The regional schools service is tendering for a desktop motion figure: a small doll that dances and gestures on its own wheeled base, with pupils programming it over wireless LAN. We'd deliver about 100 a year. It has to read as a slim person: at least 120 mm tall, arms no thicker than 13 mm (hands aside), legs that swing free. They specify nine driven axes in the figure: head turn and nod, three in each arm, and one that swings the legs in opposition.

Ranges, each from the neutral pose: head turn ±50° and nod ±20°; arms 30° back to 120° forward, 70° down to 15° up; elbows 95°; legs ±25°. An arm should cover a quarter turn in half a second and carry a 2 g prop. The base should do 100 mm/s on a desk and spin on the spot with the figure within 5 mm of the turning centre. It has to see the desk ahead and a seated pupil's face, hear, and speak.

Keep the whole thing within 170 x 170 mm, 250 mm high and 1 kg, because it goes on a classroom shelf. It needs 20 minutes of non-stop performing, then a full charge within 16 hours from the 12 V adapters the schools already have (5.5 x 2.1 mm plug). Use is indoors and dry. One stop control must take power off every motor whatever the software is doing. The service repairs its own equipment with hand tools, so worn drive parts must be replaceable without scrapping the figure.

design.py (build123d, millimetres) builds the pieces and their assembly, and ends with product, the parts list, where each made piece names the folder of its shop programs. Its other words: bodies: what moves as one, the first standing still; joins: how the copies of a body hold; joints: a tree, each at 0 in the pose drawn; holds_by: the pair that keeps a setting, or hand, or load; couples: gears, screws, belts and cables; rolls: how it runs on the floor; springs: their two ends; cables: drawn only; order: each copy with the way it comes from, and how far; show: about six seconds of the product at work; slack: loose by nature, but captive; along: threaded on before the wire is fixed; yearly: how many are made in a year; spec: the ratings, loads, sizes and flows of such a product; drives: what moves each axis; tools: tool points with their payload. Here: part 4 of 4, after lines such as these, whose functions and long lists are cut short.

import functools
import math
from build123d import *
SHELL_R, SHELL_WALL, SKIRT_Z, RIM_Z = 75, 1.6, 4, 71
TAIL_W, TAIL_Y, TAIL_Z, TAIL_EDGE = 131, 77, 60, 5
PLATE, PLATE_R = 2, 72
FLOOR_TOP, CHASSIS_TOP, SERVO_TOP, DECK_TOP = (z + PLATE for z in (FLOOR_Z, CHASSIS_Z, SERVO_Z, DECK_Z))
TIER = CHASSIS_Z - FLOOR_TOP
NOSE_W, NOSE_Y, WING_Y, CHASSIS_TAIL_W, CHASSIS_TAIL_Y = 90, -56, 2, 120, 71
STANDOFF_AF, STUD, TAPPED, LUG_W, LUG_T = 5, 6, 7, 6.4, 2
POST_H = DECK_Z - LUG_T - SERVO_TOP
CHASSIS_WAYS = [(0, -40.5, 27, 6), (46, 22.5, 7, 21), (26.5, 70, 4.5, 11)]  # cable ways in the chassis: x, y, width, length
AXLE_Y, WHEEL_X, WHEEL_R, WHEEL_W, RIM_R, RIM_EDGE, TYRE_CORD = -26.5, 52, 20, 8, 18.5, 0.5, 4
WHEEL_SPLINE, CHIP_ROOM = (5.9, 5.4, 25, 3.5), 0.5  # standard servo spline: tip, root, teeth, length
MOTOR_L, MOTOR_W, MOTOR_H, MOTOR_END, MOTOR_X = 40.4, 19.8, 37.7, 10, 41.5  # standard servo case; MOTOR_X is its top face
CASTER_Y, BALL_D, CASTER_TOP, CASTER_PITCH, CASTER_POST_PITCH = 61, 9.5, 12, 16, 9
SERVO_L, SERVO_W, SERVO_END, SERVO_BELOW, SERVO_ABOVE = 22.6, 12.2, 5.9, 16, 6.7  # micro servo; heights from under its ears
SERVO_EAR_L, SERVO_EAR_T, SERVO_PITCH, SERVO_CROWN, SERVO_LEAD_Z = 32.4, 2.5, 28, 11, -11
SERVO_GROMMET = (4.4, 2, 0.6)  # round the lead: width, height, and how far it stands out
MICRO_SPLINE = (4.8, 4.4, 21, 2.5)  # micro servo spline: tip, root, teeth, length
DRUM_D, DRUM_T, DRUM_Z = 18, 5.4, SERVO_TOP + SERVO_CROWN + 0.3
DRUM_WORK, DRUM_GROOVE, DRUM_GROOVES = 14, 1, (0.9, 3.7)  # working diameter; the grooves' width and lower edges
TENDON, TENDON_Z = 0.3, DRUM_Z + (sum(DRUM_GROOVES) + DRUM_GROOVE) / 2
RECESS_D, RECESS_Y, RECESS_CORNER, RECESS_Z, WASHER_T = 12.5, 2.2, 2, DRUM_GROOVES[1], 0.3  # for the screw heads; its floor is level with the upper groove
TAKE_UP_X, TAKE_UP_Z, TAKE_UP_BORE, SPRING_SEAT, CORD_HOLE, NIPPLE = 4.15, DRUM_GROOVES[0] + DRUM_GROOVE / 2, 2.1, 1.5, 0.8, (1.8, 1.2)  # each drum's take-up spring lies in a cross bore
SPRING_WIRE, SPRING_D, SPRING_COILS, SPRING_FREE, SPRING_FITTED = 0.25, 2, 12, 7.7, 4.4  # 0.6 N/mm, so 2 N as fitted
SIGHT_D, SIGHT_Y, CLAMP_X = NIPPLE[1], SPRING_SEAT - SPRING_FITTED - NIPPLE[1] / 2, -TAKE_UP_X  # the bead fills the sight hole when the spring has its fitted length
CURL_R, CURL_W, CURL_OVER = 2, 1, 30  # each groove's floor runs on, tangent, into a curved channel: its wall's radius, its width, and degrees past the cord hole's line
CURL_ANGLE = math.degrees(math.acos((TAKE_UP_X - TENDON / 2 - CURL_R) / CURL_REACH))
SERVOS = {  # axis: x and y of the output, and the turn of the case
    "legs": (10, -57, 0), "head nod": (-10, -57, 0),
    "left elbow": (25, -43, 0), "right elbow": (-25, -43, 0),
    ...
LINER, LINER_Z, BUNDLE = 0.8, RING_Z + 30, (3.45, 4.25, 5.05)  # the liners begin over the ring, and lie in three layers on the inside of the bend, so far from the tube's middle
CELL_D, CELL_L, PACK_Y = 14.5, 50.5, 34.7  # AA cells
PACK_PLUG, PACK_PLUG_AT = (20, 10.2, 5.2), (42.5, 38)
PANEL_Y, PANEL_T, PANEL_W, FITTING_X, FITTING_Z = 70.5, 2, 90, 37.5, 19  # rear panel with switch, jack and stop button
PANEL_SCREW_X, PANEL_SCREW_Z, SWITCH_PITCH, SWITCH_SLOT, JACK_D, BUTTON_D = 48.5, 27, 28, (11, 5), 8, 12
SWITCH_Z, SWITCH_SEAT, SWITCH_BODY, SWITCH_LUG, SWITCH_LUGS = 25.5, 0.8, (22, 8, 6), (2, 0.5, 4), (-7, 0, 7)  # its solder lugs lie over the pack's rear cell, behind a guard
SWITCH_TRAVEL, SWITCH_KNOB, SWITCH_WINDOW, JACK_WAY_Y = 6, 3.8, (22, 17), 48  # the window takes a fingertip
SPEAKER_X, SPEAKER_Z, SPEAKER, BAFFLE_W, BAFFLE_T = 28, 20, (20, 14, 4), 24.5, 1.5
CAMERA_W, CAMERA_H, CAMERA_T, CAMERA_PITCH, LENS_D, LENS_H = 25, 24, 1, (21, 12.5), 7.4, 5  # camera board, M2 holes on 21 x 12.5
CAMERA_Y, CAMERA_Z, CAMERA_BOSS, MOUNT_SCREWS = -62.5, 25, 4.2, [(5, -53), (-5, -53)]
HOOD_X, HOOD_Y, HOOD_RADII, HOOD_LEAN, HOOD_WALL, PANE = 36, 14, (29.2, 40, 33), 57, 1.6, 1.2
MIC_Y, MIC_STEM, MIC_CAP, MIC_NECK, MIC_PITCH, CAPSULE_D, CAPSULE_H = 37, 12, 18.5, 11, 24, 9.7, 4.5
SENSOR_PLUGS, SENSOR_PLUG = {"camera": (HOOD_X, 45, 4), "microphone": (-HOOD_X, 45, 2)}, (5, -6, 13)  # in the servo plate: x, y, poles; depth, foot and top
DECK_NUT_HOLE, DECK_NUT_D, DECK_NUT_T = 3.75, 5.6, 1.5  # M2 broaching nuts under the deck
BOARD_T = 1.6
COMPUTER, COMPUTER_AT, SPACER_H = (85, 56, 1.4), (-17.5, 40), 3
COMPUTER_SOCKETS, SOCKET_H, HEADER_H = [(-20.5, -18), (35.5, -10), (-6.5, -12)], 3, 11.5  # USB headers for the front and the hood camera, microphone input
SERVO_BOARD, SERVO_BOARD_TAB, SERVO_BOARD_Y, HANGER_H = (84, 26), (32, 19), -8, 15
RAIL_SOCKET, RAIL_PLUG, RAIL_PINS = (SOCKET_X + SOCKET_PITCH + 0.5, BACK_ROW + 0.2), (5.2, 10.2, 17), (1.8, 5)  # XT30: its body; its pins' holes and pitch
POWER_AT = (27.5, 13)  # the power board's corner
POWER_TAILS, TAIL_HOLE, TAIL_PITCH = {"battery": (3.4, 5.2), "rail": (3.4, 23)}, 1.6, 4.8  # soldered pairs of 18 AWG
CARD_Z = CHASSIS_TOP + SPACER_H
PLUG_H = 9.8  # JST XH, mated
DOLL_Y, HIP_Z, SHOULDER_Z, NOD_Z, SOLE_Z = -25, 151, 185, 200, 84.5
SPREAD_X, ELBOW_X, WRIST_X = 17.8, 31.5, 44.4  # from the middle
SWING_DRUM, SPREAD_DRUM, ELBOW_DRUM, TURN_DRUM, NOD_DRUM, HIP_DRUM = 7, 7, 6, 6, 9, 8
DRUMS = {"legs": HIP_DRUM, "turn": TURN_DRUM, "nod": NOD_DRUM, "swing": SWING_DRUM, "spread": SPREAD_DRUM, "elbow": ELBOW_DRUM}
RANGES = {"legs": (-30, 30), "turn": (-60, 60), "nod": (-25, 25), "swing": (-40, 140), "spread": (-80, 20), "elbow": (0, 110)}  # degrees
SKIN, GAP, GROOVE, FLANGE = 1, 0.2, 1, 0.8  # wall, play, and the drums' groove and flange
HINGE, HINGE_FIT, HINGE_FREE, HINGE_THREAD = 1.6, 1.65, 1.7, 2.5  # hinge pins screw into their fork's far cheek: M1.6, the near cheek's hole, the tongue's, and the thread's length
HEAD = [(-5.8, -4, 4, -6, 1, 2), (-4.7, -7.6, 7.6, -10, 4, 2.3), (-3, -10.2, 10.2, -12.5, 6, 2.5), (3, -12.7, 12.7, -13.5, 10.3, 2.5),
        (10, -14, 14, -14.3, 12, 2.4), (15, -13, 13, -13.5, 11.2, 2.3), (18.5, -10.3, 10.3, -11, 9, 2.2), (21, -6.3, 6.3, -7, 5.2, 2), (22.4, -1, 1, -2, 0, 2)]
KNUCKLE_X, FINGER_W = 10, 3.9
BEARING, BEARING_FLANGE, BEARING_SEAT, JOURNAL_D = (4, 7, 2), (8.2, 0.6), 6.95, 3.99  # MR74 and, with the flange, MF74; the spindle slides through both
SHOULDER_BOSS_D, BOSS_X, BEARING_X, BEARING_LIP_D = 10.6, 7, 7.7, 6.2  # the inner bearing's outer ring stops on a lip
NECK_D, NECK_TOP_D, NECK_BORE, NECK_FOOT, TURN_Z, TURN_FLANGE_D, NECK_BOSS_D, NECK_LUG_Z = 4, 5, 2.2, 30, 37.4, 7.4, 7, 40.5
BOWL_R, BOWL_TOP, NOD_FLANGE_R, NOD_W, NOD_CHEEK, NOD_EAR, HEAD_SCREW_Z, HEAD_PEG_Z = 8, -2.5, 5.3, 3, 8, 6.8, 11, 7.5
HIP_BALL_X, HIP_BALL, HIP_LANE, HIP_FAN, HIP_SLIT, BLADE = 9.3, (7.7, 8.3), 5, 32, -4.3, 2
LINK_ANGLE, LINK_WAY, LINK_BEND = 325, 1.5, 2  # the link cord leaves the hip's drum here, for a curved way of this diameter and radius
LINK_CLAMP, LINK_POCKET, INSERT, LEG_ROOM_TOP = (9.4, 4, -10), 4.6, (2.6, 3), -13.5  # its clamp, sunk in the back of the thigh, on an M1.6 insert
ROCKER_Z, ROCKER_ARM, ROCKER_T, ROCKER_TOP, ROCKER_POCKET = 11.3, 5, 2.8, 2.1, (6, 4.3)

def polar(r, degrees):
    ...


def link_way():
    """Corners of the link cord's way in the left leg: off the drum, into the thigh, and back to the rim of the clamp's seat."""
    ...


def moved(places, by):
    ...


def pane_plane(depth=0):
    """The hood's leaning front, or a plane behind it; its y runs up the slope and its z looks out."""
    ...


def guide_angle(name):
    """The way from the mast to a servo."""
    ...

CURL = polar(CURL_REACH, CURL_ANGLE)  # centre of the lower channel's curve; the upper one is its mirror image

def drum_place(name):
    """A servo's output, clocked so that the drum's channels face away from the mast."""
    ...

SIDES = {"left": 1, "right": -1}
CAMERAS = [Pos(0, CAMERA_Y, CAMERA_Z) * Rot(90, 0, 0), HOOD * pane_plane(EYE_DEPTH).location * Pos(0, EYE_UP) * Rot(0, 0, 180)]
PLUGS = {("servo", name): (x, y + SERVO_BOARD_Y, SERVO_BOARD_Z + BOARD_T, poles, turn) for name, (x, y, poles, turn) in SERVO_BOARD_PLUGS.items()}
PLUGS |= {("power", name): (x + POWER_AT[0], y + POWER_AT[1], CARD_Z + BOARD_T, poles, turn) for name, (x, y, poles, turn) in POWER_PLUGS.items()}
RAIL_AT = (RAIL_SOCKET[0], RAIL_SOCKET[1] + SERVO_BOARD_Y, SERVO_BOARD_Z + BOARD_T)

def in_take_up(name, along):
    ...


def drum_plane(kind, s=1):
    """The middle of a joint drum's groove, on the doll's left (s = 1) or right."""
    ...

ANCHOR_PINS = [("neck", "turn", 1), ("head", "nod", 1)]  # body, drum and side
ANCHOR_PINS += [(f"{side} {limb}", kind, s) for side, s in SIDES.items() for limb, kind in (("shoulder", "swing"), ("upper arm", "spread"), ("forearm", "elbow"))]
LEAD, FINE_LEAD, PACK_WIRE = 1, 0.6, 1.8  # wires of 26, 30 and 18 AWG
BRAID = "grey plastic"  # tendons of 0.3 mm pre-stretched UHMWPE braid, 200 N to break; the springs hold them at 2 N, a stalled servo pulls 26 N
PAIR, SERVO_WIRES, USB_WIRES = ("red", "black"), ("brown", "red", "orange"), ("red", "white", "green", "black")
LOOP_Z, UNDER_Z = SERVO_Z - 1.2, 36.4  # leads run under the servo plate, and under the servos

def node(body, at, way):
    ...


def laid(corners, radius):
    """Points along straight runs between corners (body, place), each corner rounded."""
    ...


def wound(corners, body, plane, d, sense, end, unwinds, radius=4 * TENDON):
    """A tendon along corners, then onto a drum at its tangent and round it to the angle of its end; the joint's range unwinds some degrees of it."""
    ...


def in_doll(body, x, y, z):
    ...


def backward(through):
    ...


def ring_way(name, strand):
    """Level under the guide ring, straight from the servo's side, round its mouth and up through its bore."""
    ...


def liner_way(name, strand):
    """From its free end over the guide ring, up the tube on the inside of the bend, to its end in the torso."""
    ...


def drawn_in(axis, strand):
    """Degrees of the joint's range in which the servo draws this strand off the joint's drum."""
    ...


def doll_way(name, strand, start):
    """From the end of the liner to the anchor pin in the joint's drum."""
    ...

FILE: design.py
def tendon(name, strand):
    """One strand of a pull-pull pair, from the servo's drum to the joint's. Strand 1, which lifts the limb, is clamped; the other ends on the spring."""
    ring, liner, axis, level = ring_way(name, strand), liner_way(name, strand), name.split()[-1], DRUM_GROOVES[strand > 0] + DRUM_GROOVE / 2
    lane, place, bend = Plane((*SERVOS[name][:2], DRUM_Z + level)), drum_place(name), CURL_R + TENDON / 2
    on_drum = wound([ring[0][:2]], f"{name} drum", lane, DRUM_WORK, strand, guide_angle(name) + (90 - CURL_ANGLE) * strand, drawn_in(axis, -strand) * DRUMS[axis] / DRUM_WORK)
    tail = [((CURL[0] + bend * c, CURL[1] + bend * s, level), (s, -c, 0)) for c, s in (polar(1, CURL_ANGLE / 2), polar(1, 0 if strand < 0 else 10))]
    if strand > 0:
        tail += [((TAKE_UP_X + 0.5, RECESS_Y - TENDON, RECESS_Z + TENDON / 2), (0.2, -1, 0))]
    else:
        tail += [((TAKE_UP_X, SPRING_SEAT - SPRING_FITTED - NIPPLE[1] - 0.5, level), (0, -1, 0))]
    on_drum += [node(f"{name} drum", (place * Pos(-strand * x, y, z)).position, (place * Pos(-strand * u, v, w)).position - place.position) for (x, y, z), (u, v, w) in tail]
    return {"d": TENDON, "finish": BRAID, "through": backward(on_drum[1:]) + ring + liner + doll_way(name, strand, liner[-1][:2])[1:]}


def link_cord():
    """From the clamp in one thigh over the rocker to that in the other."""
    y, top, halves = GAP + ROCKER_T / 2, ROCKER_Z + ROCKER_TOP + TENDON / 2, []
    start, corner, end = link_way()
    tail = (start, corner, end + Vector(0, TENDON, 0), end + (Vector(LINK_CLAMP) - end) * 0.3 + Vector(0, TENDON, 0))
    for side, s in SIDES.items():
        corners = [in_doll("rocker", s * x, y, z) for x, z in ((0, top), (ROCKER_ARM - 0.25, top), (ROCKER_ARM + 0.1, ROCKER_Z))]
        corners += [in_doll("base", s * HIP_LANE, 3, 5)]  # in the slot over the hip socket
        halves += [wound(corners, f"{side} leg", drum_plane("legs", s), HIP_DRUM, -1, LINK_ANGLE, RANGES["legs"][1], 3 * TENDON)
                   + laid([in_doll(f"{side} leg", s * at.X, at.Y, at.Z) for at in tail], LINK_BEND)]
    return {"d": TENDON, "finish": BRAID, "through": backward(halves[0]) + halves[1][1:]}


def into(board, name, along=0, z=LOOP_Z):
    """The last two corners of a lead that ends in a plug."""
    x, y, foot, _, turn = PLUGS[board, name]
    at = (Location((x, y), turn) * Pos(along, -0.35)).position
    return [(at.X, at.Y, z), (at.X, at.Y, foot + PLUG_H)]


def lead(corners, colours, d=LEAD):
    """Wires that lie side by side along corners."""
    middle = laid([("base", at) for at in corners], (3 + len(colours) / 2) * d)
    level = [k for k, (_, _, way) in enumerate(middle) if abs(way[2]) < 0.97]
    across, hand = {}, 1
    for before, k in zip([level[0], *level], level):
        side = Vector(-middle[k][2][1], middle[k][2][0]).normalized()
        hand = -hand if k - before > 1 and side.dot(across[before]) * hand < 0 else hand
        across[k] = side * hand
    sides = [across[min(level, key=lambda j: abs(j - k))] for k in range(len(middle))]
    return [{"d": d, "finish": f"{colour} plastic", "through": [node(body, Vector(at) + side * d * (n - (len(colours) - 1) / 2), way) for (body, at, way), side in zip(middle, sides)]}
            for n, colour in enumerate(colours)]


def servo_lead(name):
    (x, y, turn), (plug_x, plug_y, _) = SERVOS[name], into("servo", name)[0]
    s, out, z = math.copysign(1, x), 1 if turn else -1, SERVO_TOP + SERVO_LEAD_Z
    end, axis = y + out * SERVO_END, name.split()[-1]
    corners = [(x, end + out * SERVO_GROMMET[2], z), (x, end + out * (4.6 if axis in ("swing", "turn") else 3.4), z)]
    if axis == "spread":
        corners += [(x + s * 6, end + 8, z), (x + s * 6, -5.5, LOOP_Z)]
    elif axis == "swing":
        corners += [(s * 45, end - 2.5, z + 2), (s * 26, 7.5, LOOP_Z)]
    elif axis == "turn":
        corners += [(plug_x, end + 4.6, z + 3), (plug_x, 25, LOOP_Z)]
    else:
        rise = s * 29.8 if axis == "elbow" else plug_x
        corners += [(x, end - 3.4, UNDER_Z), (x, -45, UNDER_Z), (rise, -34, UNDER_Z), (rise, -24, UNDER_Z), (rise, -24, LOOP_Z)]
    return lead(corners + into("servo", name), SERVO_WIRES)


def wheel_lead(side):
    s, front, way = SIDES[side], AXLE_Y - MOTOR_END, CHASSIS_WAYS[0][1]
    x = into("servo", f"{side} wheel")[0][0]
    return lead([(s * 8, front, WHEEL_R), (s * 8, way, WHEEL_R), (s * 8, way, UNDER_Z - 2), (x, -24, UNDER_Z - 2), (x, -24, LOOP_Z), *into("servo", f"{side} wheel")], SERVO_WIRES)


def speaker_lead(side):
    s, y, way = SIDES[side], NOSE_Y + SPEAKER[2] - 0.4, CHASSIS_WAYS[0][1]
    return lead([(s * (SPEAKER_X - 5), y, SPEAKER_Z), (s * 12, y, SPEAKER_Z), (s * 12, way, SPEAKER_Z + 3), (s * 12, way, UNDER_Z - 2), (s * 20.8, -29, UNDER_Z - 2),
                 (s * 20.8, -23.5, UNDER_Z - 2), (s * 20.8, -23.5, LOOP_Z), *into("servo", f"{side} speaker")], PAIR)


def sensor_leads(name, start, socket, colours):
    """From a sensor to its plug in the servo plate, with a loop that lets its stand lift off; and from there to the computer."""
    (x, y, _), (_, foot, top) = SENSOR_PLUGS[name], SENSOR_PLUG
    side, low, high, under = x - math.copysign(5, x), SERVO_TOP + 3, SERVO_TOP + top + 3.5, SERVO_TOP + foot - 3.5
    return (lead([*start, (*start[-1][:2], low), (side, y - 5, low), (side, y - 5, high), (x, y, high), (x, y, SERVO_TOP + top)], colours, FINE_LEAD)
            + lead([(x, y, SERVO_TOP + foot), (x, y, under), (*socket, under), (*socket, CARD_TOP + SOCKET_H)], colours, FINE_LEAD))


def soldered(corners, tail, plus):
    """A heavy pair that parts at its end for two holes of the power board; plus is the side of the red wire's."""
    x, y = moved([POWER_TAILS[tail]], POWER_AT)[0]
    wires = lead([*corners, (x, y, corners[-1][2]), (x, y, POWER_TOP)], PAIR, PACK_WIRE)
    for wire, s in zip(wires, (plus, -plus)):
        wire["through"][-1] = node("base", (x, y + s * TAIL_PITCH / 2, POWER_TOP), (0, 0, -1))
    return wires


def from_panel(corners, y, along, colours):
    """A lead from a rear fitting, up through the chassis's notch to the panel's plug."""
    x = CHASSIS_WAYS[2][0] - 0.3
    return lead([*corners, (x, y, corners[-1][2]), (x, y, LOOP_Z), *into("power", "panel", along)], colours)


def switch_lead():
    """A wire from each of the main switch's lugs, over the guard and round the cradle's corner."""
    y, z = PANEL_Y + SWITCH_SEAT - SWITCH_BODY[2] - SWITCH_LUG[2] / 2 - 0.5, SWITCH_Z + 1.3
    wires = from_panel([(SWITCH_LUGS[-1] + 2, y, z), (13.5, y, z), (19, 67.2, z)], 67.2, -5, ("orange", "red", "red"))
    for wire, x in zip(wires, SWITCH_LUGS):
        wire["through"].insert(0, node("base", (x, wire["through"][0][1][1], SWITCH_Z + (SWITCH_LUG[1] + LEAD) / 2), (1, 0, 0.1)))
    return wires


CARD_TOP, POWER_TOP, HEADER_Y = CARD_Z + COMPUTER[2], CARD_Z + BOARD_T, COMPUTER_AT[1] - 24.5
HEADER_Z, SIDE_X, RAIL_LOOP_Z = CARD_TOP + HEADER_H - 2, CHASSIS_WAYS[1][0], SERVO_TOP + 8
FRONT_IN, HOOD_IN, MIC_IN = moved(COMPUTER_SOCKETS, COMPUTER_AT)
PACK_LEAD, PACK_WAY_Y = (PACK_PLUG_AT[1], FLOOR_TOP + PACK_PLUG[2] / 2), POWER_AT[1] + POWER_TAILS["battery"][1]
EYE_LEAD = [tuple((CAMERAS[1] * Pos(0, -CAMERA_PITCH[1] / 2, -depth)).position) for depth in (2, 9)]
LEADS = [
    *(servo_lead(name) for name in SERVOS), *(wheel_lead(side) for side in SIDES), *(speaker_lead(side) for side in SIDES),
    lead([(0, CAMERA_Y + 2, 18.75), (0, -54, 18.75), (5.5, -49, 18.75), (3, -40.5, 22), (3, -40.5, 32.8), (5.2, -28, 32.8), (0, 2.5, 32.8), (-26, 2.5, 32.8), (-34, 8.5, 32.8), (-34, 8.5, 43),
          (FRONT_IN[0], 14, 43), (*FRONT_IN, 43), (*FRONT_IN, CARD_TOP + SOCKET_H)], USB_WIRES, FINE_LEAD),  # front camera
    sensor_leads("camera", EYE_LEAD, HOOD_IN, USB_WIRES), sensor_leads("microphone", [(-HOOD_X, MIC_Y, DECK_TOP + MIC_NECK)], MIC_IN, PAIR),
    lead([(-12.6, HEADER_Y - 2.5, HEADER_Z), (-12.6, 7, HEADER_Z), (-12.6, 1, LOOP_Z), *into("servo", "control")], ("blue", "yellow", "red", "black", "white"), FINE_LEAD),  # I2C and sound
    lead([(14.8, HEADER_Y + 2.5, HEADER_Z), (14.8, 24, HEADER_Z), (30, 35, LOOP_Z), (47, 38, LOOP_Z), *into("power", "computer")], (*PAIR, "blue", "white", "yellow")),  # 5 V, the rail's enable line, the gauge and the off line
    soldered([(*RAIL_AT[:2], RAIL_AT[2] + RAIL_PLUG[2]), (*RAIL_AT[:2], RAIL_LOOP_Z)], "rail", -1),
    lead([(CELL_L / 2, *PACK_LEAD), (PACK_PLUG_AT[0] - PACK_PLUG[0] / 2, *PACK_LEAD)], PAIR, PACK_WIRE),  # pack to its plug, and on to the power board
    soldered([(PACK_PLUG_AT[0] + PACK_PLUG[0] / 2, *PACK_LEAD), (59.5, *PACK_LEAD), (59.5, 26, 20), (SIDE_X, PACK_WAY_Y, 20), (SIDE_X, PACK_WAY_Y, 48.5)], "battery", 1),
    switch_lead(),
    from_panel([(-FITTING_X, PANEL_Y - 11, FITTING_Z), (-FITTING_X, JACK_WAY_Y, FITTING_Z), (-FITTING_X, JACK_WAY_Y, 28.7), (34.5, JACK_WAY_Y, 28.7), (34.5, 66.6, 26.6)], 66.6, 1.25, PAIR),  # jack
    from_panel([(FITTING_X, PANEL_Y - 12, FITTING_Z), (FITTING_X, 53, FITTING_Z), (FITTING_X, 53, 26.8), (FITTING_X, 65.6, 26.8), (31.5, 69.2, 26.8)], 69.2, 6.25, ("yellow", "yellow")),  # stop button
]


# ================================================================ the product
BLUE, SMOKE, BLACK = "#2f5fd8 plastic", "#807c70 clear", "black plastic"
SERVO_STALL, TENSION = 0.18, 2  # N m at 4.8 V; N in each strand
YIELDS = {"legs": 0.65, "turn": 0.55, "nod": 0.65, "swing": 0.65, "spread": 0.55, "elbow": 0.5}  # what is left of a strand's pull after its bends, at a friction of 0.06 in PTFE and 0.09 on ceramic and metal
AXES = {  # joint: body that it is on, body that it moves, place, axis, degrees a second
    "legs": ("base", "left leg", (HIP_BALL_X, DOLL_Y, HIP_Z), (-1, 0, 0), 200),
    "head turn": ("base", "neck", (0, DOLL_Y, HIP_Z + TURN_Z), (0, 0, 1), 200),
    "head nod": ("neck", "head", (0, DOLL_Y, NOD_Z), (1, 0, 0), 200)}
for side, s in SIDES.items():
    AXES |= {
        f"{side} swing": ("base", f"{side} shoulder", (s * (BEARING_X + BEARING[2]), DOLL_Y, SHOULDER_Z), (-1, 0, 0), 300),
        f"{side} spread": (f"{side} shoulder", f"{side} upper arm", (s * SPREAD_X, DOLL_Y, SHOULDER_Z), (0, -s, 0), 300),
        f"{side} elbow": (f"{side} upper arm", f"{side} forearm", (s * ELBOW_X, DOLL_Y, SHOULDER_Z), (0, 0, -s), 300)}
KINDS = {name: name.split()[-1] for name in AXES}
RATIOS = {name: DRUMS[kind] / DRUM_WORK for name, kind in KINDS.items()}  # turns of the servo for one of the joint
ANCHOR_COPIES = {body: [f"Anchor pin-{k}" for k, pin in enumerate(ANCHOR_PINS, 1) if pin[0] == body] for body, *_ in ANCHOR_PINS}
ANCHOR_COPIES |= {f"{side} leg": [f"Hip anchor pin-{k}"] for k, side in enumerate(SIDES, 1)}
THIGH_CLAMPS = {side: [f"Thigh insert-{k}", f"Clamp washer-{len(SERVOS) + k}", f"Clamp screw-{len(SERVOS) + k}"] for k, side in enumerate(SIDES, 1)}
DRUM_COPIES = {"neck": "Neck spindle-1", "head": "Nod bracket-1"} | {f"{side} shoulder": f"Swing drum-{k}" for k, side in enumerate(SIDES, 1)}
DRUM_COPIES |= {f"{side} {limb}": f"{side.title()} {limb}-1" for side in SIDES for limb in ("leg", "upper arm", "forearm")}
SERVO_NUMBER = {name: k for k, name in enumerate(SERVOS, 1)}
PLUG_PIECES = {2: "Two-pole plug", 3: "Three-pole plug", 5: "Five-pole plug", 7: "Seven-pole plug"}
PLUG_COPIES = {key: f"{PLUG_PIECES[n]}-{[k for k, v in PLUGS.items() if v[3] == n].index(key) + 1}" for key, (*_, n, _) in PLUGS.items()}
MICRO_SERVO = "micro servo 4.8 V 0.18 N m, 9 g, spur gears and potentiometer"
WHEEL_SERVO = "continuous-rotation servo 4.8 V 0.3 N m 72 rpm, standard size"
CASTER, SWITCH = "ball caster 9.5 mm", "changeover slide switch 6 A, with three solder lugs"
PLAIN_BEARING, FLANGED_BEARING = "ball bearing MR74, 4 x 7 x 2", "ball bearing MF74, 4 x 7 x 2, flanged"
UP, DOWN, FRONT, BACK, LEFT, RIGHT = [0, 0, 1], [0, 0, -1], [0, -1, 0], [0, 1, 0], [1, 0, 0], [-1, 0, 0]


def made(name, material, finish, **more):
    return {name: {"folder": name.lower().replace(" ", "_").replace("-", "_"), "material": material, "finish": finish, **more}}


def bought(name, what, finish, material, grams, *threads):
    return {name: {"bought": what, "finish": finish, "material": material, "grams": grams, **({"threads": list(threads)} if threads else {})}}


def thread(d, pitch, start, end, male=False):
    return {"male": male, "d": d, "pitch": pitch, "from": list(start), "to": list(end)}


def shaft_thread(spline, d, pitch):
    return thread(d, pitch, (0, 0, spline[3] + CHIP_ROOM), (0, 0, spline[3] + CHIP_ROOM - TAPPED))


def standoff(name, length, stud):
    lower = thread(2.5, 0.45, (0, 0, 0), (0, 0, -STUD if stud else TAPPED), stud)
    return bought(name, f"hexagon standoff M2.5 x {length}, {'male' if stud else 'female'}-female", "aluminium", "aluminium 6061-T6", round(length * 0.055, 1),
                  thread(2.5, 0.45, (0, 0, length), (0, 0, length - TAPPED)), lower)


def copies(piece, *numbers):
    """Copies 1 to n for one number, else from the first to the last."""
    return [f"{piece}-{k}" for k in range(numbers[0] if len(numbers) > 1 else 1, numbers[-1] + 1)]


def put(what, way=None, travel=15):
    return {"put": [what] if isinstance(what, str) else what, **({"from": list(way), "travel": travel} if way else {})}


def at_joint(kind, torque):
    """What a servo's torque gives at its joint, after the friction on the pulling strand and the drag of the other."""
    pull = 2000 * torque / DRUM_WORK + TENSION
    return round((pull * YIELDS[kind] - TENSION / YIELDS[kind]) * DRUMS[kind] / 2000, 4)


def strung(copy, body, way):
    """The steps that build a piece aside, its anchor pin pushed through the strands' loops."""
    return {"group": f"{body} strung", "steps": [put(copy), put(ANCHOR_COPIES[body], way, 10)]}


def arm_steps(side, k):
    name, out, back = side.title(), (SIDES[side], 0, 0), (-SIDES[side], 0, 0)
    return {"group": f"{side} arm", "steps": [
        put(f"{name} upper arm-1"), put(f"Arm eyelet-{k}", out), put(ANCHOR_COPIES[f"{side} upper arm"], BACK, 6),
        strung(f"{name} forearm-1", f"{side} forearm", UP), put(f"@{side} forearm strung", out), put(f"Elbow pin-{k}", UP),
        put(f"Sheave-{k}", back), put(f"Shoulder-{k}", back), put(f"Spread pin-{k}", BACK)]}


def shoulder_steps(side, k):
    out = (SIDES[side], 0, 0)
    return [put([f"Shoulder bearing-{k}", f"Shoulder bearing race-{k}"], out), put([f"Flanged bearing-{k}", f"Flanged bearing race-{k}"], out), put(f"Frame eyelet-{k}", BACK),
            strung(f"Swing drum-{k}", f"{side} shoulder", out), put(f"@{side} shoulder strung", BACK), put(f"@{side} arm", out)]


def toward_mast(name):
    return [round(v, 4) for v in (*polar(-1, guide_angle(name)), 0)]


PANE_WAY = [round(v, 4) for v in pane_plane().z_dir]

product = {
    "name": "Desktop motion figure robot",
    "yearly": 100,
    "pieces": {
        **made("Shell", "resin", SMOKE), **made("Camera hood", "resin", SMOKE), **made("Microphone hood", "resin", SMOKE),
        **made("Floor plate", "PC", SMOKE), **made("Chassis plate", "PC", SMOKE), **made("Servo plate", "PC", SMOKE), **made("Deck", "PC", SMOKE), **made("Slot cover", "PC", SMOKE),
        **made("Drum", "aluminium 6061-T6", "aluminium", threads=[thread(1.6, 0.35, (CLAMP_X, 0, RECESS_Z), (CLAMP_X, 0, 0))]),
        **made("Shoulder", "aluminium 6061-T6", BLUE.replace("plastic", "paint")), **made("Take-up spring", "spring steel", "steel"),
        **made("Support tube", "stainless steel 304", "#75736a stainless steel"), **made("Wheel", "acetal (POM)", "#b5b2a6 plastic"),
        **made("Servo board", "FR4", "green"), **made("Power board", "FR4", "green"),
        **{name: piece for finish, names in (
            (BLUE, ("Head front", "Head back", "Neck spindle", "Nod bracket", "Chest front", "Chest back", "Pelvis front", "Pelvis back", "Left upper arm", "Right upper arm",
                    "Left forearm", "Right forearm", "Left hand", "Right hand", "Left leg", "Right leg", "Frame front", "Frame back")),
            (BLACK, ("Swing drum", "Leg rocker", "Caster post", "Foot fairlead", "Waist fairlead")),
            ("#77746a plastic", ("Mast foot", "Mast cap", "Rear panel", "Camera mount", "Camera stand", "Microphone stand")),
            ("#34348c plastic", ("Battery cradle", "Motor block")),
            ("#c23b2b plastic", ("Left speaker horn", "Right speaker horn"))) for each in names for name, piece in made(each, "PA12", finish).items()},
        **bought("Servo", MICRO_SERVO, "#3f3f9f plastic", "PC", 8.7), **bought("Servo shaft", MICRO_SERVO, "white plastic", "acetal (POM)", 0.3, shaft_thread(MICRO_SPLINE, 2, 0.4)),
        **bought("Wheel servo", WHEEL_SERVO, "#4b4a40 plastic", "ABS", 36.5), **bought("Wheel servo shaft", WHEEL_SERVO, "white plastic", "acetal (POM)", 0.5, shaft_thread(WHEEL_SPLINE, 2.5, 0.45)),
        **bought("Caster cage", CASTER, BLACK, "ABS", 0.8), **bought("Caster ball", CASTER, "chrome", "bearing steel 100Cr6", 3.5),
        **bought("Battery", "NiMH battery pack 4 x AA, 4.8 V 2 Ah, high-drain cells for 10 A, with thermal cut-out, lead and keyed plug", "#5c5b50 plastic", "steel DC01", 108),
        **bought("Battery plug", "keyed connector XT30, 15 A, mated pair", "yellow plastic", "PA6", 1.8),  # lies beside the cradle, held by its leads
        **bought("Battery pad", "self-adhesive foam pad 44 x 26, squeezed from 2 mm", "black foam", "foam", 0.3),
        **bought("Tyre", "O-ring of 30 mm bore and 4 mm cord, NBR, stretched on", "black rubber", "rubber", 1.6),
        **bought("Tendon nipple", "brass bead 1.8 x 1.2, bore 0.4", "brass", "brass C360", 0.02),
        **bought("Anchor pin", "stainless pin 1 x 2.5", "stainless steel", "stainless steel 304", 0.02),
        **bought("Hip anchor pin", "stainless pin 1 x 4", "stainless steel", "stainless steel 304", 0.03),
        **bought("Guide ring", "polished ceramic guide ring 5.4 x 9 x 3", "white plastic", "ceramic", 0.4),
        **bought("Guide pin", "polished needle roller 1.5 x 8", "stainless steel", "stainless steel 420", 0.1),

        **bought("Sheave", "miniature grooved pulley 9 x 1.2, bore 1.7", "brass", "brass C360", 0.5),
        **bought("Frame eyelet", "polished ceramic eyelet 1.5 x 3 x 1.5, flanged", "white plastic", "ceramic", 0.03),
        **bought("Arm eyelet", "polished ceramic eyelet 1 x 2.4 x 1.5", "white plastic", "ceramic", 0.02),
        **bought("Shoulder bearing", PLAIN_BEARING, "steel", "bearing steel 100Cr6", 0.14), **bought("Shoulder bearing race", PLAIN_BEARING, "steel", "bearing steel 100Cr6", 0.09),
        **bought("Flanged bearing", FLANGED_BEARING, "steel", "bearing steel 100Cr6", 0.21), **bought("Flanged bearing race", FLANGED_BEARING, "steel", "bearing steel 100Cr6", 0.09),
        **bought("Rail plug", "keyed connector XT30 for boards, 15 A, mated pair", "yellow plastic", "PA6", 1.8),
        **{key: piece for name, (_, _, poles) in SENSOR_PLUGS.items()
           for key, piece in bought(f"{name.title()} plug", f"panel-lock connector, 2 mm pitch, {poles} poles, mated pair", BLACK, "PA6", 0.2 * poles).items()},
        **bought("Flush screw", "countersunk thread-forming screw 2.2 x 8", "zinc steel", "bolt steel 23MnB4", 0.18, thread(2.2, -0.8, (0, 0, -PLATE), (0, 0, -8), True)),
        **bought("Hip shaft", "hardened dowel pin ISO 8734 2 x 24", "stainless steel", "stainless steel 420", 0.6),
        **bought("Deck screw", "wafer-head screw M2.5 x 8", "stainless steel", "stainless steel 304", 0.35, thread(2.5, 0.45, (0, 0, 0), (0, 0, -8), True)),
        **bought("Deck nut", "broaching nut M2 for plastic sheet, knurled shank", "stainless steel", "stainless steel 304", 0.3, thread(2, 0.4, (0, 0, DECK_NUT_T), (0, 0, -DECK_NUT_T))),
        **bought("Computer", "single-board computer 85 x 56, 5 V 2.5 W, wireless LAN, microSD slot and micro-USB console on its long edge, two USB headers, analogue input, sound codec with microphone bias", "#55604a plastic", "FR4", 40),
        **bought("Camera", "USB video-class camera module 25 x 24, 5 V 0.5 W, four-wire lead", "white plastic", "FR4", 3),
        **bought("Speaker", "oval speaker 20 x 14, 8 ohm 1 W", "grey plastic", "ABS", 2),
        **bought("Microphone", "electret microphone capsule 9.7 x 4.5", "aluminium", "aluminium 1050-H14", 0.7),
        **bought("Main switch", SWITCH, "zinc steel", "steel DC01", 3, *(thread(2, 0.4, (s * SWITCH_PITCH / 2, 0, 0), (s * SWITCH_PITCH / 2, 0, -1.5)) for s in (1, -1))),
        **bought("Main switch slider", SWITCH, BLACK, "PA6", 0.2),
        **bought("Stop button", "latching push button 12 mm, normally closed, 1 A", "dark grey plastic", "PA6", 3, thread(BUTTON_D, 0.75, (0, 0, 0), (0, 0, -8), True)),
        **bought("Stop relay", "power relay 20 x 15 x 10, coil 5 V 0.2 W, one normally open contact 10 A 30 V DC", BLACK, "PA6", 5.6),
        **bought("Button nut", "panel nut M12 x 0.75", "nickel", "brass C360", 1, thread(BUTTON_D, 0.75, (0, 0, 0), (0, 0, 2))),
        **{name: piece for poles, each in PLUG_PIECES.items() for name, piece in bought(each, f"JST XH connector, {poles} poles, 3 A a pole", "white plastic", "PA6", 0.15 * poles).items()},
        **standoff("Lower standoff", TIER, False), **standoff("Middle standoff", TIER, True), **standoff("Upper standoff", POST_H, True), **standoff("Board standoff", HANGER_H, False),
        **bought("Spacer", "hexagon spacer M2.5 x 3, tapped through", "aluminium", "aluminium 6061-T6", 0.14, thread(2.5, 0.45, (0, 0, 0), (0, 0, SPACER_H))),
        **bought("Clamp washer", "washer 1.7 x 4 x 0.3", "stainless steel", "stainless steel 304", 0.02),
        **{name: {"bought": size} for size, names in {
            "JACK 5.5x2.1": ["Charging jack"], "ISO4035 M8x1": ["Jack nut"],
            "INSERT M1.6x3": ["Thigh insert"], "ISO7045 M1.6x4": ["Clamp screw"], "ISO7045 M2x4": ["Switch screw"], "ISO7045 M2x6": ["Mount screw", "Drum screw", "Stand screw"], "ISO7045 M2x8": ["Servo screw"],
            "ISO7045 M2.5x6": ["Standoff screw", "Board screw"], "ISO7045 M2.5x10": ["Hood screw", "Card screw", "Foot screw"], "ISO7045 M2.5x16": ["Wheel screw"],
            "ISO4032 M2": ["Mount nut"], "ISO4032 M2.5": ["Standoff nut", "Card nut"], "ISO10511 M2": ["Servo nut"], "ISO10511 M2.5": ["Foot nut"],
            "TAPPING 1.7x5": ["Camera screw"], "TAPPING 1.7x8": ["Frame screw"], "TAPPING 1.7x12": ["Head screw"],
            "TAPPING 2.2x8": ["Caster screw", "Chassis screw", "Panel screw"], "TAPPING 2.2x9.5": ["Block screw"], "TAPPING 2.9x9.5": ["Motor screw", "Cap screw"]}.items() for name in names},
        **{name: piece for each, length, pitch in (("Nod pin", NOD_CHEEK, -0.35), ("Elbow pin", 8, -0.35), ("Spread pin", 10, 0.35)) for name, piece in bought(
            each, f"slotted headless screw with shank ISO 2342 M1.6 x {length}", "stainless steel", "stainless steel 304", round(length * 0.015, 2),
            thread(HINGE, pitch, (0, 0, HINGE_THREAD - length), (0, 0, -length), True)).items()},
        **bought("Rocker pin", "hinge pin 1.5 x 8, knurled at one end", "stainless steel", "stainless steel 420", 0.1),
        **bought("Waist pin", "spring pin ISO 8752 2 x 14", "stainless steel", "stainless steel 420", 0.2),
    },
    "bodies": {  # the sheaves turn freely on the spread pins, and each bead slides in its drum on the end of its spring
        "base": ["Chassis plate-1"],
        "neck": ["Neck spindle-1", "Nod pin-1", *ANCHOR_COPIES["neck"]], "head": ["Nod bracket-1", "Head front-1", "Head back-1", "Head screw-1", *ANCHOR_COPIES["head"]],
        "rocker": ["Leg rocker-1"], "slider": ["Main switch slider-1"],
        **{body: parts + ANCHOR_COPIES.get(body, []) for k, side in enumerate(SIDES, 1) for body, parts in {
            f"{side} wheel": [f"Wheel-{k}", f"Tyre-{k}", f"Wheel servo shaft-{k}", f"Wheel screw-{k}"], f"{side} ball": [f"Caster ball-{k}"],
            f"{side} shoulder": [f"{piece}-{k}" for piece in ("Shoulder", "Spread pin", "Sheave", "Swing drum", "Shoulder bearing race", "Flanged bearing race")],
            f"{side} upper arm": [f"{side.title()} upper arm-1", f"Elbow pin-{k}", f"Arm eyelet-{k}"],
            f"{side} forearm": [f"{side.title()} forearm-1", f"{side.title()} hand-1"], f"{side} leg": [f"{side.title()} leg-1", *THIGH_CLAMPS[side]]}.items()},
        **{f"{name} drum": [f"{piece}-{k}" for piece in ("Servo shaft", "Drum", "Drum screw", "Clamp screw", "Clamp washer", "Take-up spring", "Tendon nipple")] for name, k in SERVO_NUMBER.items()},
    },
    "joins": [
        ["Support tube-1", "Mast foot-1", "clamp"], ["Support tube-1", "Mast cap-1", "clamp"], ["Support tube-1", "Frame back-1", "glue"], ["Waist pin-1", "Frame back-1", "press"],
        *([pin, DRUM_COPIES[body], "press"] for body, pins in ANCHOR_COPIES.items() for pin in pins), ["Guide pin-1", "Frame front-1", "press"], ["Guide ring-1", "Foot fairlead-1", "glue"],
        ["Rocker pin-1", "Frame front-1", "press"], *([nut, "Deck-1", "press"] for nut in copies("Deck nut", 6)),
        *([f"{cover} {half}-1", f"Frame {half}-1", "snap"] for cover in ("Chest", "Pelvis") for half in ("front", "back")),
        *(join for k, side in enumerate(("Left", "Right"), 1) for join in (
            [f"Thigh insert-{k}", f"{side} leg-1", "press"], [f"{side} hand-1", f"{side} forearm-1", "glue"],
            [f"Shoulder bearing-{k}", "Frame front-1", "press"], [f"Flanged bearing-{k}", "Frame front-1", "press"], [f"Swing drum-{k}", f"Shoulder-{k}", "press"],
            [f"Arm eyelet-{k}", f"{side} upper arm-1", "press"],
            [f"Speaker-{k}", f"{side} speaker horn-1", "glue"], [f"Tyre-{k}", f"Wheel-{k}", "snap"])),  # the tyre is stretched over the rim into its groove
        ["Microphone-1", "Microphone stand-1", "glue"], ["Battery pad-1", "Battery cradle-1", "glue"],
        ["Camera plug-1", "Servo plate-1", "snap"], ["Microphone plug-1", "Servo plate-1", "snap"], ["Rail plug-1", "Servo board-1", "solder"], ["Stop relay-1", "Power board-1", "solder"],
        *([copy, f"{board.title()} board-1", "solder"] for (board, _), copy in PLUG_COPIES.items()),  # the socket is soldered; the plug drawn with it pulls out
    ],
    "joints": [
        *({"name": name, "type": "hinge", "on": on, "moves": moves, "at": at, "axis": axis, "range": RANGES[KINDS[name]]} for name, (on, moves, at, axis, *_) in AXES.items()),
        # right hip, rocker and servo drums only go as far as their tendons take them, and are listed without a range
        {"name": "right hip", "type": "hinge", "on": "base", "moves": "right leg", "at": [-HIP_BALL_X, DOLL_Y, HIP_Z], "axis": RIGHT},
        {"name": "rocker", "type": "hinge", "on": "base", "moves": "rocker", "at": [0, DOLL_Y + ROCKER_T / 2, HIP_Z + ROCKER_Z], "axis": BACK},
        *({"name": f"{name} servo", "type": "hinge", "on": "base", "moves": f"{name} drum", "at": [x, y, SERVO_TOP + SERVO_CROWN], "axis": UP} for name, (x, y, _) in SERVOS.items()),
        *({"name": f"{side} wheel", "type": "hinge", "on": "base", "moves": f"{side} wheel", "at": [s * MOTOR_X, AXLE_Y, WHEEL_R], "axis": LEFT} for side, s in SIDES.items()),
        *({"name": f"{side} caster", "type": "ball", "on": "base", "moves": f"{side} ball", "at": [s * WHEEL_X, CASTER_Y, BALL_D / 2], "axis": UP, "slack": True} for side, s in SIDES.items()),
        {"name": "main switch", "type": "slide", "on": "base", "moves": "slider", "at": [0, PANEL_Y + SWITCH_SEAT, SWITCH_Z], "axis": RIGHT, "range": [0, SWITCH_TRAVEL], "holds_by": ["Main switch slider-1", "Main switch-1"]},
    ],
    "couples": [
        # the servo drives its joint; an elbow's servo also takes up 8/14 of the spread's angle, since its tendons run over the sheave there
        *({"follows": f"{name} servo", "drive": name, "ratio": round(RATIOS[name], 3), "cable": True} for name in AXES),
        {"follows": "rocker", "drive": "legs", "ratio": HIP_DRUM / 2 / ROCKER_ARM, "cable": True},
        {"follows": "right hip", "drive": "rocker", "ratio": -ROCKER_ARM / (HIP_DRUM / 2), "cable": True},
    ],
    "springs": [{"copy": f"Take-up spring-{k}", **{end: [f"{name} drum", [round(v, 3) for v in in_take_up(name, along).position]] for end, along in (("from", 0), ("to", SPRING_FITTED))}}
                for name, k in SERVO_NUMBER.items()],
    "drives": [
        # peak is the servo's stall, rated a third of it; the doll's speeds are the controller's limits, the wheels' is without load
        *({"joint": name, "by": [f"Servo-{SERVO_NUMBER[name]}", f"Servo shaft-{SERVO_NUMBER[name]}"], "speed": speed,
           "rated": at_joint(KINDS[name], SERVO_STALL / 3), "peak": at_joint(KINDS[name], SERVO_STALL),
           **({"with": name.replace("elbow", "spread")} if KINDS[name] == "elbow" else {})} for name, (*_, speed) in AXES.items()),
        *({"joint": f"{side} wheel", "by": [f"Wheel servo-{k}", f"Wheel servo shaft-{k}"], "rated": 0.1, "peak": 0.3, "speed": 430} for k, side in enumerate(SIDES, 1)),
    ],
    "tools": [{"on": f"{side.title()} hand-1", "at": [s * (WRIST_X + KNUCKLE_X), DOLL_Y, SHOULDER_Z], "payload_kg": 0.002} for side, s in SIDES.items()],
    "rolls": {"along": FRONT, "wheels": [["left wheel", "Tyre-1"], ["right wheel", "Tyre-2"]]},  # the caster balls roll too, and it steers by its wheels' speeds
    # Supply: NiMH pack 4.8 V (4.0 to 5.8) -> keyed plug 15 A -> 18 AWG -> fuse 10 A in a holder, with a diode that blows it if a pack is wired backwards. All stalled, 8.9 A flow.
    #   Servo rail, 4.8 V 7.9 A at most: a 10 A relay and a 3 milliohm MOSFET with a soft start, in series on the power board; 18 AWG and a 15 A plug to the servo board.
    #     The stop button passes 5 V from the logic rail to the relay's coil and to the MOSFET's gate line, which runs on through the computer's enable line. Either of the two cuts the servos off.
    #     Nine doll servos (0.3 A at work, 0.7 A stalled) and two wheel servos (0.8 A stalled), each with its own driver: a three-wire lead each, pulses from the PCA9685.
    #     Both speakers: the PAM8302A on the servo board, fed through a diode that keeps it under 5.5 V, by a lead and plug each.
    #   Logic rail, 5 V 0.7 A: fuse 2 A -> main switch -> buck-boost converter. Under 4.0 V, or when the computer raises its off line, the converter stops and stays off until the main switch
    #     has been off. The computer reads the pack on the gauge line, shuts down before 4.0 V and then cuts its own supply.
    #     It feeds both USB cameras and the microphone by their leads, and gives I2C, output enable and sound to the servo board, which makes its own 3.3 V.
    #   Charging, with the main switch off: jack, 12 V -> resettable fuse 0.5 A -> diode -> constant current -> diode -> main switch -> fuse 2 A. The pack takes 0.2 A for 15 hours,
    #     while a red lamp shows through the shell's rear; then a timer cuts it to a trickle of 0.025 A, and the lamp goes out. At work the lamp warns that the servos are enabled.
    "cables": [
        *(tendon(name, strand) for name in SERVOS for strand in (1, -1)), link_cord(),
        *({"d": LINER, "finish": "white plastic", "through": liner_way(name, strand)} for name in SERVOS for strand in (1, -1)), *(wire for wires in LEADS for wire in wires)],
    # The liners are PTFE, etched outside. They are laced into one bundle and potted in the waist fairlead only, so they go into the tube with it, and come out with it once the waist pin is out.
    # Each strand gets a knotted loop for its anchor pin, and is fed down its liner before the frame's halves close; its end drops through the guide ring and is hooked out of its window.
    # Each spindle slides through its bearings into its swing drum, which a 0.2 mm shim holds off the pocket's inner wall; a pull on the arm strips it off again.
    # With the soles on a flat, the link cord is drawn taut and clamped in both thighs, with one turn under each washer.
    # With the doll on its foot, the lower strand is fed through drum, spring and bead, and knotted in the open. Strand 1 is then drawn round its clamp screw until the bead
    # fills the sight hole, and clamped (the right leg swings aside for the driver). The drum goes on the tooth nearest the joint's zero, and the computer stores the rest.
    # No pin or drum that holds a cord is glued: the hinge pins unscrew, and the anchor pins are pushed or pulled out.
    # Nor is a guide glued to a part that outlasts it: the arms' eyelets are punched out toward the elbow, the frame's lie between its halves, and the guide ring leaves the tube with its sleeve.
    # Journals and hinge pins get PTFE grease, and machine screws without a locking nut a thread locker that is safe for polycarbonate.
    # The leads are plugged through the servo plate's windows before the shell goes on, and the hoods' two through the deck. The steps leave all this out
    "order": [
        put("Chassis plate-1"),
        # on top of the chassis: its screws go in before the cards cover them
        put(copies("Lower standoff", 4, 8), UP), put(copies("Standoff screw", 4, 8), DOWN),
        put(copies("Lower standoff", 3), DOWN), put(copies("Middle standoff", 3), UP),
        {"group": "cradle", "steps": [put("Battery cradle-1"), put("Battery pad-1", DOWN, 20)]},
        put(copies("Caster post", 2), DOWN), put(copies("Flush screw", 4), UP),
        put(copies("Card screw", 7), DOWN), put(copies("Spacer", 7), UP), put("@cradle", DOWN, 25), put(copies("Flush screw", 5, 8), UP),
        {"group": "panel", "steps": [
            put("Rear panel-1"), put(["Main switch-1", "Main switch slider-1"], FRONT), put(copies("Switch screw", 2), BACK),
            put(["Stop button-1", "Charging jack-1"], BACK, 20), put(["Button nut-1", "Jack nut-1"], FRONT, 20)]},
        put("@panel", BACK, 20), put(copies("Panel screw", 2), BACK),
        put("Computer-1", UP),
        {"group": "power board", "steps": [put("Power board-1"), put([copy for (board, _), copy in PLUG_COPIES.items() if board == "power"] + ["Stop relay-1"], UP)]},
        put("@power board", UP), put(copies("Card nut", 7), UP),
        # under the chassis
        put(copies("Motor block", 2), DOWN),
        *(step for k, side in enumerate(("Left", "Right"), 1) for step in (
            {"group": f"speaker {k}", "steps": [put(f"{side} speaker horn-1"), put(f"Speaker-{k}", BACK)]}, put(f"@speaker {k}", FRONT, 20))),
        put(copies("Block screw", 4), UP),
        {"group": "front camera", "steps": [put("Camera mount-1"), put("Camera-1", FRONT), put(copies("Camera screw", 4), FRONT)]},
        put("@front camera", FRONT), put(copies("Mount screw", 2), UP), put(copies("Mount nut", 2), DOWN, 25),
        *(step for k, way in enumerate((LEFT, RIGHT), 1) for step in (
            {"put": [f"Wheel servo-{k}", f"Wheel servo shaft-{k}"], "path": [[4 * way[0], 0, 0], [0, 0, -30]]}, put(copies("Motor screw", 2 * k - 1, 2 * k), way),
            {"group": f"wheel {k}", "steps": [put(f"Wheel-{k}"), put(f"Tyre-{k}", way)]}, put(f"@wheel {k}", way), put(f"Wheel screw-{k}", way, 20),
            put([f"Caster cage-{k}", f"Caster ball-{k}"], DOWN))),
        put(copies("Caster screw", 4), DOWN), put("Battery-1", DOWN, 20), put("Battery plug-1", DOWN),
        put("Floor plate-1", DOWN), put(copies("Standoff screw", 3) + copies("Chassis screw", 4), DOWN),
        # the servo plate, built aside
        {"group": "servo board", "steps": [put("Servo board-1"), put([copy for (board, _), copy in PLUG_COPIES.items() if board == "servo"] + ["Rail plug-1"], UP)]},
        *({"group": f"drum {k}", "steps": [
            put(f"Drum-{k}"), put(f"Take-up spring-{k}", toward_mast(name)), put(f"Tendon nipple-{k}", toward_mast(name)), put(f"Clamp washer-{k}", UP), put(f"Clamp screw-{k}", UP)]}
          for name, k in SERVO_NUMBER.items()),
        {"group": "servo bank", "steps": [
            put("Servo plate-1"), *(put([f"Servo-{k}", f"Servo shaft-{k}"], UP, 20) for k in SERVO_NUMBER.values()),
            put(copies("Servo screw", 18), UP), put(copies("Servo nut", 18), DOWN, 20), *(put(f"@drum {k}", UP) for k in SERVO_NUMBER.values()),
            put(copies("Drum screw", 9), UP), put(["Camera plug-1", "Microphone plug-1"], UP),
            put("Mast foot-1", UP, 20), put("Foot screw-3", UP), put("Foot nut-1", DOWN),
            put(copies("Upper standoff", 3, 5), UP), put(copies("Standoff nut", 3), DOWN),
            put(copies("Board standoff", 4), DOWN), put(copies("Board screw", 4), UP), put("@servo board", DOWN, 20), put(copies("Board screw", 5, 8), DOWN)]},
        put("@servo bank", UP, 30), put([*copies("Standoff screw", 9, 12), "Foot screw-1", "Foot screw-2", *copies("Upper standoff", 2)], UP, 20),
        # the doll, built aside on its tube
        *(arm_steps(side, k) for k, side in enumerate(SIDES, 1)),
        strung("Nod bracket-1", "head", LEFT), strung("Left leg-1", "left leg", RIGHT), strung("Right leg-1", "right leg", LEFT),
        {"group": "neck", "steps": [put("Neck spindle-1"), put(ANCHOR_COPIES["neck"], DOWN, 10), put("@head strung", UP), put("Nod pin-1", LEFT)]},
        {"group": "legs", "steps": [put("Hip shaft-1"), put("@left leg strung", LEFT), put("@right leg strung", RIGHT), *(put(list(pair), BACK) for pair in zip(*THIGH_CLAMPS.values()))]},
        {"group": "fairlead", "steps": [put("Foot fairlead-1"), put("Guide ring-1", DOWN, 20)]},
        {"group": "tube", "steps": [put("Support tube-1"), put("@fairlead", DOWN, 22)]},
        {"group": "back", "steps": [put("Frame back-1"), put("@tube", BACK), put("Waist fairlead-1", FRONT), put("Waist pin-1", LEFT, 20)]},
        {"group": "doll", "steps": [
            put("Frame front-1"), put("Guide pin-1", FRONT), put("Rocker pin-1", BACK), put("Leg rocker-1", BACK),
            *(step for k, side in enumerate(SIDES, 1) for step in shoulder_steps(side, k)), put("@legs", BACK, 30), put("@neck", BACK),
            put("@back", BACK, 20), put(copies("Frame screw", 2), BACK), put("Frame screw-3", FRONT)]},
        put("@doll", UP, 25), put("Mast cap-1", BACK, 8), put(copies("Cap screw", 2), BACK, 12),
        put(["Chest front-1", "Pelvis front-1"], FRONT),
        {"put": ["Chest back-1"], "path": [[0, 9.5, 0], [0, 0, 45]]}, {"put": ["Pelvis back-1"], "path": [[0, 9.3, 0], [0, 0, -5], [40, 0, 0]]},
        put("Head front-1", FRONT), put("Head back-1", BACK), put("Head screw-1", BACK, 20),
        # shell, deck and hoods
        {"group": "deck", "steps": [put("Deck-1"), put(copies("Deck nut", 6), DOWN)]},
        put("Shell-1", UP, 230), {"put": ["@deck"], "path": [[0, 0, 3], [0, -90, 0]]}, put(copies("Deck screw", 3), UP),
        {"group": "hood camera", "steps": [put("Camera stand-1"), put("Camera-2", PANE_WAY), put(copies("Camera screw", 5, 8), PANE_WAY)]},
        {"group": "microphone", "steps": [put("Microphone stand-1"), put("Microphone-1", DOWN, 20)]},
        put("@hood camera", UP), put("@microphone", UP), put("Slot cover-1", UP), put(copies("Stand screw", 6), UP),
        put(["Camera hood-1", "Microphone hood-1"], UP, 30), put(copies("Hood screw", 2), UP),
        put("Left hand-1", LEFT), put("Right hand-1", RIGHT),
    ],
    "show": [
        {"move": {"roll": 90, "legs": 28, "left spread": -70, "right spread": -70, "left swing": -30, "right swing": 45, "left elbow": 30, "right elbow": 60}, "seconds": 1.2},
        {"move": {"roll": 180, "legs": -28, "left swing": 45, "right swing": -30, "left elbow": 60, "right elbow": 30, "head turn": 30}, "seconds": 1.1},
        {"move": {"legs": 0, "left swing": 90, "left spread": -10, "left elbow": 100, "right swing": 0, "head turn": -40, "head nod": -15}, "seconds": 1},
        {"move": {"left elbow": 40, "right swing": 135, "right elbow": 10, "head turn": 0, "head nod": 22}, "seconds": 0.9},
        {"move": {"roll": 90, "legs": 20, "left swing": 135, "left spread": -60, "left elbow": 10, "right spread": -60, "head nod": -20}, "seconds": 0.9},
        {"move": {"roll": 0, **dict.fromkeys(AXES, 0)}, "seconds": 1.2},
    ],
    "spec": {"size": [2 * SHELL_R, SHELL_R + TAIL_Y, NOD_Z + HEAD[-1][0]], "volts": 4.8,
             "grams": 670},
}
